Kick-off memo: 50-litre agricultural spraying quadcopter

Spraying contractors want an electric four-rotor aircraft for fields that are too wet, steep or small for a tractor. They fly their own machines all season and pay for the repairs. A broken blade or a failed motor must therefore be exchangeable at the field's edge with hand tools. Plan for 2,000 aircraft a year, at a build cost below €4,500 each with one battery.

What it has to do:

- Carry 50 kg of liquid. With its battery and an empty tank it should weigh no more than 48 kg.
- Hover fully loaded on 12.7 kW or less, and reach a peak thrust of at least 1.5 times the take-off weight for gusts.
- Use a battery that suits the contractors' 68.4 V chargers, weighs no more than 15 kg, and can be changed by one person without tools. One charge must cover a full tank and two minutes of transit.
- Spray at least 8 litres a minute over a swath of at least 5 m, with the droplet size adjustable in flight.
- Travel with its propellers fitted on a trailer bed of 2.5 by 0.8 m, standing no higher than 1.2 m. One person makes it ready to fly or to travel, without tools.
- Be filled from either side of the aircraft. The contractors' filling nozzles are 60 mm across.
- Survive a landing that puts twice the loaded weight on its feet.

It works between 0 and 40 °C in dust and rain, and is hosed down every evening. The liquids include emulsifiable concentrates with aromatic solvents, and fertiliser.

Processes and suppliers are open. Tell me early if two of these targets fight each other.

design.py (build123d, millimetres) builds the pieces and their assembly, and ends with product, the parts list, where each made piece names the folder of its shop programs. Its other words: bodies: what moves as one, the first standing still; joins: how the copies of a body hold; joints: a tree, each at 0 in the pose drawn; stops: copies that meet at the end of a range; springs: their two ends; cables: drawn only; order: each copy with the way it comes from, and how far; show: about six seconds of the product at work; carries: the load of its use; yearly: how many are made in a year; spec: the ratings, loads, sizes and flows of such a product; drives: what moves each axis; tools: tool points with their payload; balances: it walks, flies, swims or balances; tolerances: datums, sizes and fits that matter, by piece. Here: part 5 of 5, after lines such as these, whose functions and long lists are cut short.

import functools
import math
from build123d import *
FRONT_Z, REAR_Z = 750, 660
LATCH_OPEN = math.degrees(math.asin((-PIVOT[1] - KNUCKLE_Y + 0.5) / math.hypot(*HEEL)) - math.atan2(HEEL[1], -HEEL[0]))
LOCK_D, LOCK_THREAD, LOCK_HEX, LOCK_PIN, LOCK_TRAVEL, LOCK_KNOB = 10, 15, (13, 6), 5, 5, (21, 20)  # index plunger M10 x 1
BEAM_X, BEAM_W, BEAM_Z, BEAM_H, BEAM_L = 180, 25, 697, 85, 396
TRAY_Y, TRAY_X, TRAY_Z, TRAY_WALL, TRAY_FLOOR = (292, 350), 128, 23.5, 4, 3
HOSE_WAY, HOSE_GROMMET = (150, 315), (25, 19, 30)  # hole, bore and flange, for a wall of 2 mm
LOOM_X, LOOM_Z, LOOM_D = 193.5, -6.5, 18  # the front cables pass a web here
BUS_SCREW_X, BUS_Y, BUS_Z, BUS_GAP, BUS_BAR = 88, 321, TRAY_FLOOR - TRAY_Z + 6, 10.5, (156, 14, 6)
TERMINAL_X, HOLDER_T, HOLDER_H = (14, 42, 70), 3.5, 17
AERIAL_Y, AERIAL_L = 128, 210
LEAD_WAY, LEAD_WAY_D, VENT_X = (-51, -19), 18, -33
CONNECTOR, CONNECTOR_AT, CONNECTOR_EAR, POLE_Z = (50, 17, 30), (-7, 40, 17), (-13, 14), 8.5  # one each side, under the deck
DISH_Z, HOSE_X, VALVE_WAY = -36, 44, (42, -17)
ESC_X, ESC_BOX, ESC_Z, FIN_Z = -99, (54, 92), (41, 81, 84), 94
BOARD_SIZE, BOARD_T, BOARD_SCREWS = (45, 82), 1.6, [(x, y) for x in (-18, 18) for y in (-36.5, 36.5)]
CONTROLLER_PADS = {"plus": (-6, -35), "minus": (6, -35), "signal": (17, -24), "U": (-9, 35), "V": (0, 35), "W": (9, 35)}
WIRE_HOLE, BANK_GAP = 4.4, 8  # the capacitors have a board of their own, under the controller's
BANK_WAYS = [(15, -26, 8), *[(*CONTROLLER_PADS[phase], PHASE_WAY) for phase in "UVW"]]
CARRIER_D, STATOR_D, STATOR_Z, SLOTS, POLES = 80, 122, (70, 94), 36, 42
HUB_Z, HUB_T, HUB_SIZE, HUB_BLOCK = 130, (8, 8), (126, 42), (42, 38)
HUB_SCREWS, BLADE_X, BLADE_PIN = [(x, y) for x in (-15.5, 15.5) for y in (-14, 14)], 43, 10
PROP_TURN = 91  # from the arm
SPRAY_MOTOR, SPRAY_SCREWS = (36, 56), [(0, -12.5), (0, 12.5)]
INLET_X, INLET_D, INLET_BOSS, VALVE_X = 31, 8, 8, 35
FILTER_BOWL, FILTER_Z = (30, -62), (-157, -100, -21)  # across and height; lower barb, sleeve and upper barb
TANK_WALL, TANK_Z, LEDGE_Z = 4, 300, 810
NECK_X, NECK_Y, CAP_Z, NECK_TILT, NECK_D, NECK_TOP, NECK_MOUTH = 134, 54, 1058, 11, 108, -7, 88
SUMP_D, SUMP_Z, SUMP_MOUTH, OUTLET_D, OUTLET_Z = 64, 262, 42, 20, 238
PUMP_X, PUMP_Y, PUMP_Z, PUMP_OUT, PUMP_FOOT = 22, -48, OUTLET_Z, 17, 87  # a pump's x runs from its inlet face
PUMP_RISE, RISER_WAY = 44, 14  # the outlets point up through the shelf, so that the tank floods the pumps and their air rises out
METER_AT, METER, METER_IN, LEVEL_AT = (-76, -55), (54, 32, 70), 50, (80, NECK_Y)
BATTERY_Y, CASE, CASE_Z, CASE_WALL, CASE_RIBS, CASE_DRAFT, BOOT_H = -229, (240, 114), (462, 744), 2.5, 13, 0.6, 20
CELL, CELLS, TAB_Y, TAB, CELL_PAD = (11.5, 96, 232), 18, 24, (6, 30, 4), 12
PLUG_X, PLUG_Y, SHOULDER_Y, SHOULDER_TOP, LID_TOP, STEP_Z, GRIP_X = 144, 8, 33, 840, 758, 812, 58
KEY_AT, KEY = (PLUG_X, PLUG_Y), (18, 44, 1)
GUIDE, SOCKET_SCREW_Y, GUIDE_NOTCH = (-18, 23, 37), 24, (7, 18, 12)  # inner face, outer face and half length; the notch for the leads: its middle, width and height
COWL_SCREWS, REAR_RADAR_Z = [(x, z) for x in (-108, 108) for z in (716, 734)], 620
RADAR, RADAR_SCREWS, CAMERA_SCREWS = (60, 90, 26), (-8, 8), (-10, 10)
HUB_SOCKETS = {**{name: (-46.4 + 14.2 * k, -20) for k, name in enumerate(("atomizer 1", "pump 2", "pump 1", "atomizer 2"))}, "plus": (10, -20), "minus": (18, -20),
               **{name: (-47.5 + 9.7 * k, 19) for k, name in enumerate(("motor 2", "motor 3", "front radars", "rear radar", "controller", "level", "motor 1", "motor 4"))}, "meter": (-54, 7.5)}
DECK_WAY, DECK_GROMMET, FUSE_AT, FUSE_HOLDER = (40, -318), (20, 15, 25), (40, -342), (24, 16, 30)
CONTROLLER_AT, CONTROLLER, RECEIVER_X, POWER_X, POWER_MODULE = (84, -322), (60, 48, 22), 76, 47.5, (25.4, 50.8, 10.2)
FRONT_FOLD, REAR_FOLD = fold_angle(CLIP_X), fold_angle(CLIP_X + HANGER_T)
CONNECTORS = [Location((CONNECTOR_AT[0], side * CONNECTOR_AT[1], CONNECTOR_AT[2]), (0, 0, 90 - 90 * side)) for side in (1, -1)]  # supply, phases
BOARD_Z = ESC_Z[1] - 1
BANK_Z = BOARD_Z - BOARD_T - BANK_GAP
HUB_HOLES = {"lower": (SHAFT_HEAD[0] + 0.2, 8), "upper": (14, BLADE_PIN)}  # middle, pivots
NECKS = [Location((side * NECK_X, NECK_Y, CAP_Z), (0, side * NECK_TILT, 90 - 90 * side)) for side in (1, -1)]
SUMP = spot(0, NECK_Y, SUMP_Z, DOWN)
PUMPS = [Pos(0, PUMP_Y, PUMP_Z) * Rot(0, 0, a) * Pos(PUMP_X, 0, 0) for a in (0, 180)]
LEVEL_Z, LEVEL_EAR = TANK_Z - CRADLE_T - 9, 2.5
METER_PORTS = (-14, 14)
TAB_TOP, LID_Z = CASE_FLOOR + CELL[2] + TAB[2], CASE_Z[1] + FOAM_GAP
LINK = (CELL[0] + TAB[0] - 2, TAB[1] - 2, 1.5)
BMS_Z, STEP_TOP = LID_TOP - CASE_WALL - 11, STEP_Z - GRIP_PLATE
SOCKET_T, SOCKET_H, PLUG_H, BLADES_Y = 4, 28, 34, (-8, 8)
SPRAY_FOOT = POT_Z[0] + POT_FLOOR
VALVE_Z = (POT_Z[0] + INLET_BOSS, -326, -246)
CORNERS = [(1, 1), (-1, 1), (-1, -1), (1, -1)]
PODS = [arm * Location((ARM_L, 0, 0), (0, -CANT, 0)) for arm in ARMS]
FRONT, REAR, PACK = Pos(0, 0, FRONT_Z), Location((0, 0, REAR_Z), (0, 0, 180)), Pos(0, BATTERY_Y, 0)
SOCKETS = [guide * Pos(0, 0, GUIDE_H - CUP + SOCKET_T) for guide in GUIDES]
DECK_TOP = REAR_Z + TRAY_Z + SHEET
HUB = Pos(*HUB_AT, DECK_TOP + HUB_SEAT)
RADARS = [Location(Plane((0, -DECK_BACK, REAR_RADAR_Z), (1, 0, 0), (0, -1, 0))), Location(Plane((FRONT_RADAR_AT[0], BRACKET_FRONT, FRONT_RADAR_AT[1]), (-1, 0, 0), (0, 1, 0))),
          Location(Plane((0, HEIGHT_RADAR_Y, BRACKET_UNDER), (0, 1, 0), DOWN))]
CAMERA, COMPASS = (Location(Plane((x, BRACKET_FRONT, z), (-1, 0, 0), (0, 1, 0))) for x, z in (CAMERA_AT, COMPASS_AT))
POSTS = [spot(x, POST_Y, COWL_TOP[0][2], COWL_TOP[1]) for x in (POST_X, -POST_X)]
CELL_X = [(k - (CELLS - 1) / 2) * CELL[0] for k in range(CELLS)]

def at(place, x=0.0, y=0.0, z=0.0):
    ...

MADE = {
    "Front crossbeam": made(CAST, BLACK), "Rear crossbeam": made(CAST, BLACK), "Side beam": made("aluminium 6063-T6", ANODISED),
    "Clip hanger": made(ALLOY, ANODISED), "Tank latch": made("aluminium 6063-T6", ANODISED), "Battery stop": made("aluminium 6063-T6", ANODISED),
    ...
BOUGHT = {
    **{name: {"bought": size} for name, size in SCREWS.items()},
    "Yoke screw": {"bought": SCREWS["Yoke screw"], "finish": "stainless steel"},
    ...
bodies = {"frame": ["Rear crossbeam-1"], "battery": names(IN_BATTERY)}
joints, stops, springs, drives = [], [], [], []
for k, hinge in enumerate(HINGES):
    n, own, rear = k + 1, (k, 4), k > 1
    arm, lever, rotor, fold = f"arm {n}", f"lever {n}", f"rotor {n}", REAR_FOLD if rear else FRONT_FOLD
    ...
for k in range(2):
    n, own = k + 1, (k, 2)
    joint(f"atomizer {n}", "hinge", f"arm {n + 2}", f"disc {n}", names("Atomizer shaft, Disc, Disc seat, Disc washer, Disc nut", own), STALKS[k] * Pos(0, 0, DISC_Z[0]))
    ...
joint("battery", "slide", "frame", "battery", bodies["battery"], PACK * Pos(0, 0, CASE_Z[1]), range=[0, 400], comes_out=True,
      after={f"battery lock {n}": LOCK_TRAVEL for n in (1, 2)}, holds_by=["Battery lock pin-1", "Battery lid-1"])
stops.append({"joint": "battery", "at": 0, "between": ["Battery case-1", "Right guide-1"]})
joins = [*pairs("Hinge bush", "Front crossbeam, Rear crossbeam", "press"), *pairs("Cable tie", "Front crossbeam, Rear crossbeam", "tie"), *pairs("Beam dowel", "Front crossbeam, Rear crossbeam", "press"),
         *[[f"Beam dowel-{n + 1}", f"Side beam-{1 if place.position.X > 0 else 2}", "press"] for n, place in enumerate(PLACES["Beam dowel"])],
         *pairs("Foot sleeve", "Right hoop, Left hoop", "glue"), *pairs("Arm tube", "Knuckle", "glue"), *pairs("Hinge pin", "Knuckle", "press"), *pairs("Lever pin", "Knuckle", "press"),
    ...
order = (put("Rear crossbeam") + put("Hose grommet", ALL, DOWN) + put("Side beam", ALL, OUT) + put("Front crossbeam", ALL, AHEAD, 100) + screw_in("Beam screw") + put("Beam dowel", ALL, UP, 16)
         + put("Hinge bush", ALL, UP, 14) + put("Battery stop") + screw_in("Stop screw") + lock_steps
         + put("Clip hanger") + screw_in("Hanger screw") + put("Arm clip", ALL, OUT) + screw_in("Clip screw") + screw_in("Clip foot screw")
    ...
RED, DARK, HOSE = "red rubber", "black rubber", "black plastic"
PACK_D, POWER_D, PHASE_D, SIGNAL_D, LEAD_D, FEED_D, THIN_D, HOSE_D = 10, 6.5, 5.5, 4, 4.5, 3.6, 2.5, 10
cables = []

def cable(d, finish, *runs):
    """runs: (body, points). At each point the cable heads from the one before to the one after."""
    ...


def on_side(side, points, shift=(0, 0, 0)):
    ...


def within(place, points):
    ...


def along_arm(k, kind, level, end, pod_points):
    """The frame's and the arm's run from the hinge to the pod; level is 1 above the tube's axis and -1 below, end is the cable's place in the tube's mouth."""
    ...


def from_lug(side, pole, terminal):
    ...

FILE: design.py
def from_hub(socket, side, beside=0):
    """Over the deck and down into the rear crossbeam."""
    x, y, z = at(HUB, HUB_SOCKETS[socket][0] + beside, HUB_SOCKETS[socket][1], BOARD_T)
    over = [(x + 22, y, z + 40), (112, -324, z + 42)] if side > 0 else [(x - 17, y, z + 34)]
    return [(x, y, z), (x, y, z + 18), *over, *on_side(side, [(140, -324, 708), (151, -321, 684)])]


def to_pad(name, z=BOARD_Z - BOARD_T):
    x, y = CONTROLLER_PADS[name]
    return [(ESC_X + x, -y, BANK_Z - 14), (ESC_X + x, -y, z)]


def to_pole(connector, end, z):
    """Straight into the inboard (-1) or outboard (1) end of the supply's (0) or the phases' (1) connector."""
    x, y, middle = CONNECTORS[connector].position
    return [(x + end * (CONNECTOR[0] / 2 + reach), y, middle + z) for reach in (5, 0)]


def round_to_pole(connector, z):
    """Outward under the motor, and back in a half circle."""
    side, height = 1 - 2 * connector, CONNECTOR_AT[2] + z
    return [(x, side * y, height) for x, y in ((-4, 8), (28, 7), (44, 22), (38, 37))] + to_pole(connector, 1, z)


LOOM = FRONT_Z + LOOM_Z - 3
SIDE_RUN = [(177, -272, 691), (190, -248, 698), (195, -226, 718), (194, -196, 733), (194, -150, 733), (LOOM_X, 195, LOOM), (LOOM_X, 228, LOOM), (197, 247, LOOM + 2)]
UNDER_WAY = (HOSE_WAY[0], -HOSE_WAY[1], REAR_Z - TRAY_Z - 6)
DOWN_TO_TANK = [(151, -317, 655), UNDER_WAY, (146, -290, 570), (140, -200, 470), (146, -110, 370)]

for k, (side, end) in enumerate(CORNERS):
    arm = f"arm {k + 1}"
    for pole, (name, finish) in enumerate((("plus", RED), ("minus", DARK))):
        y, rise = -BUS_Y + BUS_GAP * (1 - 2 * pole), 7.5 * pole
        if end > 0:
            run = from_lug(side, pole, 1) + on_side(side, [(84, y - 3, 679), (125, y - 3 + 6 * pole, 678), (158 + 6 * pole, -298 - 5 * pole, 678)]) + on_side(side, SIDE_RUN, (6.8 * pole - 3.4, 0, 0))
        else:
            run = from_lug(side, pole, 0) + on_side(side, [(56, y + 5, 678), (120, y + 2 + 4 * pole, 671 - 10 * pole), (160, -298 - 6 * pole, 667 - 14 * pole), (192, -274, 667 - 14 * pole)])
        z = (2 * pole - 1) * POLE_Z
        cable(POWER_D, finish, ("frame", run), *along_arm(k, "power", 1 - 2 * pole, (8, rise - 2), [(-40, 9, 5 + 1.7 * rise), *round_to_pole(0, z)]))
        pad_x, pad_y, _ = to_pad(name)[0]
        to_board = [(-52, 39, 15 + 1.6 * rise), (-70, 38.5, 22 + rise), (-93 + 8 * pole, 37, 36), *to_pad(name, BANK_Z - BOARD_T)]
        cable(POWER_D, finish, (arm, within(PODS[k], to_pole(0, -1, z)[::-1] + to_board)))
        cable(WIRE_HOLE - 0.4, "copper", (arm, within(PODS[k], [(pad_x, pad_y, BANK_Z), (pad_x, pad_y, BOARD_Z - BOARD_T)])))  # its bared end, from board to board
    run = from_hub(f"motor {k + 1}", side) + (on_side(side, [(163, -298, 686)]) + on_side(side, SIDE_RUN, (-3, 0, 6)) if end > 0 else on_side(side, [(168, -300, 673), (194, -272, 673)]))
    cable(SIGNAL_D, DARK, ("frame", run), *along_arm(k, "lead", 1, (0, 13), [(-40, 2, 16), *round_to_pole(0, 0)]))
    x, y, _ = BANK_WAYS[0]
    to_board = [(-52, 34, 21), (-68, 32, 28), (-81, 27, 42), (ESC_X + x, -y, BANK_Z - 8), (ESC_X + x, -y, BANK_Z + 1), to_pad("signal")[1]]
    cable(SIGNAL_D, DARK, (arm, within(PODS[k], to_pole(0, -1, 0)[::-1] + to_board)))
    for phase, level, (u, v) in zip("UVW", (-1, 0, 1), ((-2.5, 2.5), (-1, -3.5), (3.5, 1))):
        x, z = ESC_X + CONTROLLER_PADS[phase][0], level * POLE_Z
        cable(PHASE_D, DARK, (arm, within(PODS[k], [*to_pad(phase)[::-1], (x + 5, -37, 40 + z / 4), (-70, -37, 26 + z * 0.75), (-52, -39, 20 + z * 0.8), *to_pole(1, -1, z)])))
        rising = [(-34, -14 + v, CONNECTOR_AT[2] + z * 0.7), *[(LEAD_WAY[0] + u - aside, LEAD_WAY[1] + v, height) for aside, height in ((2, 36), (0, 52), (0, STATOR_Z[0] - 5))]]
        cable(PHASE_D, DARK, (arm, within(PODS[k], round_to_pole(1, z)[::-1] + rising)))

for n, (k, side) in enumerate(((2, -1), (3, 1))):
    down_stalk = [(-30, -9, -10), (-6, -2, -22), (0, 0, -40), (0, 0, -70), (7, 0, -100), (7, 0, -200), (7, 0, SPRAY_FOOT + SPRAY_MOTOR[1])]
    cable(LEAD_D, DARK, ("frame", from_hub(f"atomizer {n + 1}", side) + on_side(side, [(168, -300, 660), (194, -270, 649)])), *along_arm(k, "lead", -1, (-4, -13), down_stalk))
    down_hose = [(-30, 4, -14), (16, -14, -16), (*VALVE_WAY, -28), (*VALVE_WAY, -42), (42, -19, -64), (41, -12, -115), (37, -8, -200), (VALVE_X, -7, VALVE_Z[2] - 12)]
    cable(THIN_D, DARK, ("frame", from_hub(f"atomizer {n + 1}", side, 4) + on_side(side, [(166, -302, 654), (197, -274, 647)])), *along_arm(k, "valve", -1, (8, -13), down_hose))
    port = (METER_AT[0] + METER_PORTS[n], METER_AT[1], TANK_Z + METER[2] + 14)
    rising = [(-100, -90, 445), (-142, -190, 500)] if side < 0 else [(-30, -85, 435), (90, -125, 440), (142, -200, 500)]
    run = [port, (*port[:2], port[2] + 16), *rising, *on_side(side, [(144, -300, 580), (149, -317, 628), (151, -314, 645), (168, -295, 659), (195, -269, 660)])]
    to_filter = [(-20, -3, -2), (14, -1, 0), (34, 0, -1), (HOSE_X, 0, FILTER_Z[2] + 6), (HOSE_X, 0, FILTER_Z[2])]
    cable(HOSE_D, HOSE, ("frame", run), *along_arm(k, "hose", 1, (-4, 0), to_filter))
    cable(HOSE_D, HOSE, (f"arm {k + 1}", within(PODS[k], [(HOSE_X, 0, FILTER_Z[0]), (HOSE_X, 0, FILTER_Z[0] - 12), (VALVE_X, 0, VALVE_Z[2] + 12), (VALVE_X, 0, VALVE_Z[2])])))

    pump = PUMPS[1 - n]
    outlet, inlet = at(pump, PUMP_OUT, 0, PUMP_RISE), (port[0], METER_AT[1] - METER[1] / 2 - 14, TANK_Z + METER_IN)
    rising = [(-36, -66, 322), (-42, -112, 327), (-72, -132, 336), (-90, -112, 347)] if side < 0 else [(30, -72, 335), (-8, -112, 346), (-44, -124, 349), (-61, -106, 350)]
    cable(HOSE_D, HOSE, ("frame", [outlet, (*outlet[:2], TANK_Z - 6), (*outlet[:2], TANK_Z + 4), *rising, (inlet[0], inlet[1] - 5, inlet[2]), inlet]))
    run = from_hub(f"pump {2 - n}", side) + on_side(side, DOWN_TO_TANK, (5, 3, 0)) + on_side(side, [(156, -62, 280), (142, PUMP_Y, PUMP_Z + 2)]) + [at(pump, 110)]
    cable(LEAD_D, DARK, ("frame", run))

    for pole, finish in enumerate((RED, DARK)):
        y, socket_y = -BUS_Y + BUS_GAP * (1 - 2 * pole), BATTERY_Y + PLUG_Y + BLADES_Y[pole]
        x = PLUG_X + GUIDE_NOTCH[0] + 3.5 * (2 * pole - 1)
        run = [(110, y + 6 * pole - 2, 671), (x - 10, -306 - 4 * pole, 675), (x, -284, 689), (x, -256, 689), (x - 2, socket_y - 10, 693), (PLUG_X, socket_y, 706)]
        cable(POWER_D, finish, ("frame", from_lug(side, pole, 2) + on_side(side, run + [(PLUG_X, socket_y, SOCKETS[0].position.Z - SOCKET_H)])))
        y = BATTERY_Y + 12 * pole
        over_rim = [(58, y, 732), (78, y, 734), (97, y, 758), (114, y, 790), (134, socket_y, 798), (PLUG_X, socket_y, 782), (PLUG_X, socket_y, SOCKETS[0].position.Z + PLUG_H)]
        cable(POWER_D, finish, ("battery", on_side(side, over_rim)))
    y = BATTERY_Y - TAB_Y
    cable(PACK_D, (DARK, RED)[n], ("battery", on_side(side, [(CELL_X[-1], y, TAB_TOP), (CELL_X[-1] - 2, y, TAB_TOP + 10), (82, y, 727), (64, y, 731), (58, y, 731)])))

    stud = at(POSTS[1 - n], z=-11)
    to_controller = [(122, -336, 748), (108, -342, 724)] if side > 0 else [(-90, -340, 752), (30, -342, 748), (60, -342, 724)]
    cable(THIN_D, DARK, ("frame", [stud, (stud[0], stud[1] - 1, stud[2] - 14), (side * 136, -312, 780), *to_controller, (*to_controller[-1][:2], DECK_TOP + CONTROLLER[2])]))
    back = on_side(side, [(BEAM_X + BEAM_W / 2, AERIAL_Y, BEAM_Z + 6), (BEAM_X + BEAM_W / 2, AERIAL_Y - 3, BEAM_Z + 16), (193, AERIAL_Y - 25, 725)]) + on_side(side, SIDE_RUN[4::-1], (0, 4, -5))
    to_receiver = [(122, -316, 738), (96, -316, 738), (88, -316, 727)] if side > 0 else [(-112, -316, 746), (52, -314, 742), (64, -316, 727)]
    cable(THIN_D, DARK, ("frame", back + on_side(side, [(164, -296, 684), (150, -312, 692), (138, -316, 712)]) + to_receiver + [(to_receiver[-1][0], -316, DECK_TOP + CONTROLLER[2] + 13)]))
    cable(THIN_D + 1.5, DARK, (f"cap {n + 1}", within(NECKS[n], [(0, -7, 3), (12, -9, 9), (40, -16, 11), (60, -19, 2), (62, -20, -16), (56, -18, -30)])))  # the tether; its ring round the neck is not drawn

cable(18, HOSE, ("frame", [(0, NECK_Y - 32, OUTLET_Z), (0, PUMP_Y + 32, PUMP_Z)]))
cable(THIN_D, DARK, ("battery", [(0, BATTERY_Y + TAB_Y, TAB_TOP + LINK[2]), (0, BATTERY_Y + TAB_Y, BMS_Z - 24)]))  # balance and thermistor leads
cable(THIN_D, DARK, ("battery", within(PACK, [(*KEY_AT, SHOULDER_TOP), (*KEY_AT, SHOULDER_TOP - 8), (130, -8, 812), (110, -10, 790), (96, -10, 760), (78, -10, 734), (58, -10, 732)])))

WAY_X, WAY_Y, FUSE_TOP = *DECK_WAY, DECK_TOP + FUSE_HOLDER[2]
up_way = lambda y, aside: [(TERMINAL_X[1], y, 660), (TERMINAL_X[1], y, 666), (WAY_X, WAY_Y + aside, 680), (WAY_X, WAY_Y + aside, 692)]
to_hub = lambda pole: [at(HUB, *HUB_SOCKETS[pole], BOARD_T + rise) for rise in (16, 0)]
cable(FEED_D, RED, ("frame", up_way(BUS_GAP - BUS_Y, 3) + [(WAY_X + 4, WAY_Y, 720), (WAY_X + 6, -332, 730), (FUSE_AT[0] + 6, FUSE_AT[1], FUSE_TOP + 6), (FUSE_AT[0] + 6, FUSE_AT[1], FUSE_TOP)]))
cable(FEED_D, RED, ("frame", [(FUSE_AT[0] - 6, FUSE_AT[1], FUSE_TOP), (FUSE_AT[0] - 6, FUSE_AT[1], FUSE_TOP + 6), (16, -342, 732), (-26, -342, 728), *to_hub("plus")]))
cable(FEED_D, DARK, ("frame", up_way(-BUS_GAP - BUS_Y, -3) + [(32, -324, 712), (10, -334, 722), (-20, -341, 721), *to_hub("minus")]))

for socket, over in (("controller", [(30, -303, 728), (56, -302, 722), (60, -302, DECK_TOP + CONTROLLER[2])]),
                     ("rear radar", [(-36, -335, 730), (-14, -368, 705), (-10, -370, 680), (-10, -370, REAR_RADAR_Z + RADAR[1] / 2)])):
    x, y, z = at(HUB, *HUB_SOCKETS[socket], BOARD_T)
    cable(SIGNAL_D, DARK, ("frame", [(x, y, z), (x, y, z + 18), (x + 14, y, z + 34), *over]))
cable(THIN_D, DARK, ("frame", [(98, -322, 714), (110, -322, 716), (121, -322, 709), (120, -322, 703.5), (114, -322, 700)]))  # receiver to flight controller

cable(SIGNAL_D, DARK, ("frame", from_hub("meter", -1) + on_side(-1, DOWN_TO_TANK, (-1, 6, 0)) + [(-125, -62, 345), (-112, METER_AT[1], 340), (METER_AT[0] - METER[0] / 2, METER_AT[1], 340)]))
cable(SIGNAL_D, DARK, ("frame", from_hub("level", 1) + on_side(1, DOWN_TO_TANK, (-1, 6, 0)) + [(160, -40, 260), (130, 10, 232), (90, 48, 250), (*LEVEL_AT, 270), (*LEVEL_AT, LEVEL_Z - 7)]))

TO_NOSE = [(190, 270, 760), (170, 300, 781), (130, 335, 790), (70, 362, 770)]
cable(SIGNAL_D, DARK, ("frame", from_hub("front radars", -1) + [(-168, -298, 686)] + on_side(-1, SIDE_RUN, (3, 0, 6)) + on_side(-1, TO_NOSE) + [(-52, 369, 742), at(RADARS[1], 0, RADAR[1] / 2, 13)]))
cable(SIGNAL_D, DARK, ("frame", [at(RADARS[1], -RADAR[0] / 2, -25, 7), (-8, 363, 656), (22, 363, 660), (32, 363, 674), at(COMPASS, 18, -8, 7)]))
cable(SIGNAL_D, DARK, ("frame", [at(RADARS[1], 0, -RADAR[1] / 2, 13), (-52, 366, 627), (-52, 345, 622), (-50, 300, 650), (-40, 266, 684), at(RADARS[2], 0, -34, RADAR[2])]))
cable(SIGNAL_D, DARK, ("frame", [(RECEIVER_X, -330, DECK_TOP + CONTROLLER[2] + 13), (RECEIVER_X + 4, -330, 732), (116, -330, 738), (140, -328, 708), (153, -320, 690), (168, -298, 686)]
                       + on_side(1, SIDE_RUN, (3, 0, 6)) + TO_NOSE + [(12, 366, 735), at(CAMERA, 0, 15, 9)]))

FLYING = {**{f"spin {k + 1}": 1800 * (-1) ** k for k in range(4)}, "atomizer 1": 3600, "atomizer 2": -3600, "pump 1": 2880, "pump 2": 2880}
FOLDING = [({f"pivot {m}": (180 - PROP_TURN, -PROP_TURN)[m % 2] for m in range(1, 9)}, 0.7), ({f"lock {n}": LOCK_TRAVEL for n in range(1, 5)}, 0.2), ({f"latch {n}": LATCH_OPEN for n in range(1, 5)}, 0.2),
           *[({f"fold {n}": FRONT_FOLD if n < 3 else REAR_FOLD}, 0.7) for n in (1, 4, 2, 3)]]

# Each blade screw's shoulder passes the upper plate's reamed hole into the lower plate's thread, so both pairs of holes are held closely.
tolerances = {f"{which.title()} hub plate": {"general": "ISO 2768-mK", "features": [{"at": [x, 0, thick / 2], "d": HUB_HOLES[which][1], "position": 0.05} for x in (-BLADE_X, BLADE_X)]}
              for which, thick in zip(("lower", "upper"), HUB_T)}
tolerances["together"] = [["Side beam", "Front crossbeam"], ["Side beam", "Rear crossbeam"]]

product = {
    "name": "Agricultural spraying quadcopter, 50 litres",
    "yearly": 2000,
    "pieces": {**{name: {"folder": name.lower().replace(" ", "_"), **entry} for name, entry in MADE.items()}, **BOUGHT},
    "bodies": bodies, "joins": joins, "joints": joints, "stops": stops, "springs": springs, "drives": drives, "cables": cables, "order": order, "tolerances": tolerances,
    "tools": [{"on": "Tank-1", "at": [0, 20, 660], "payload_kg": 50}],
    "carries": [{"on": ["Tank-1"], "newtons": 490}],
    "balances": True,
    "show": [{"move": FLYING, "seconds": 3, "steady": True}, *[{"move": move, "seconds": seconds} for move, seconds in FOLDING]],
    "spec": {"grams": 48000, "volts": 68.4, "watts": 12700, "loads": [{"joint": f"spin {n}", "newton_metres": 25} for n in range(1, 5)],
             "flows": [{"of": "water", "bar": 0.1, "in": at(SUMP, z=-70), "out": [0, NECK_Y - 28, OUTLET_Z], "bore": 8}]},
}
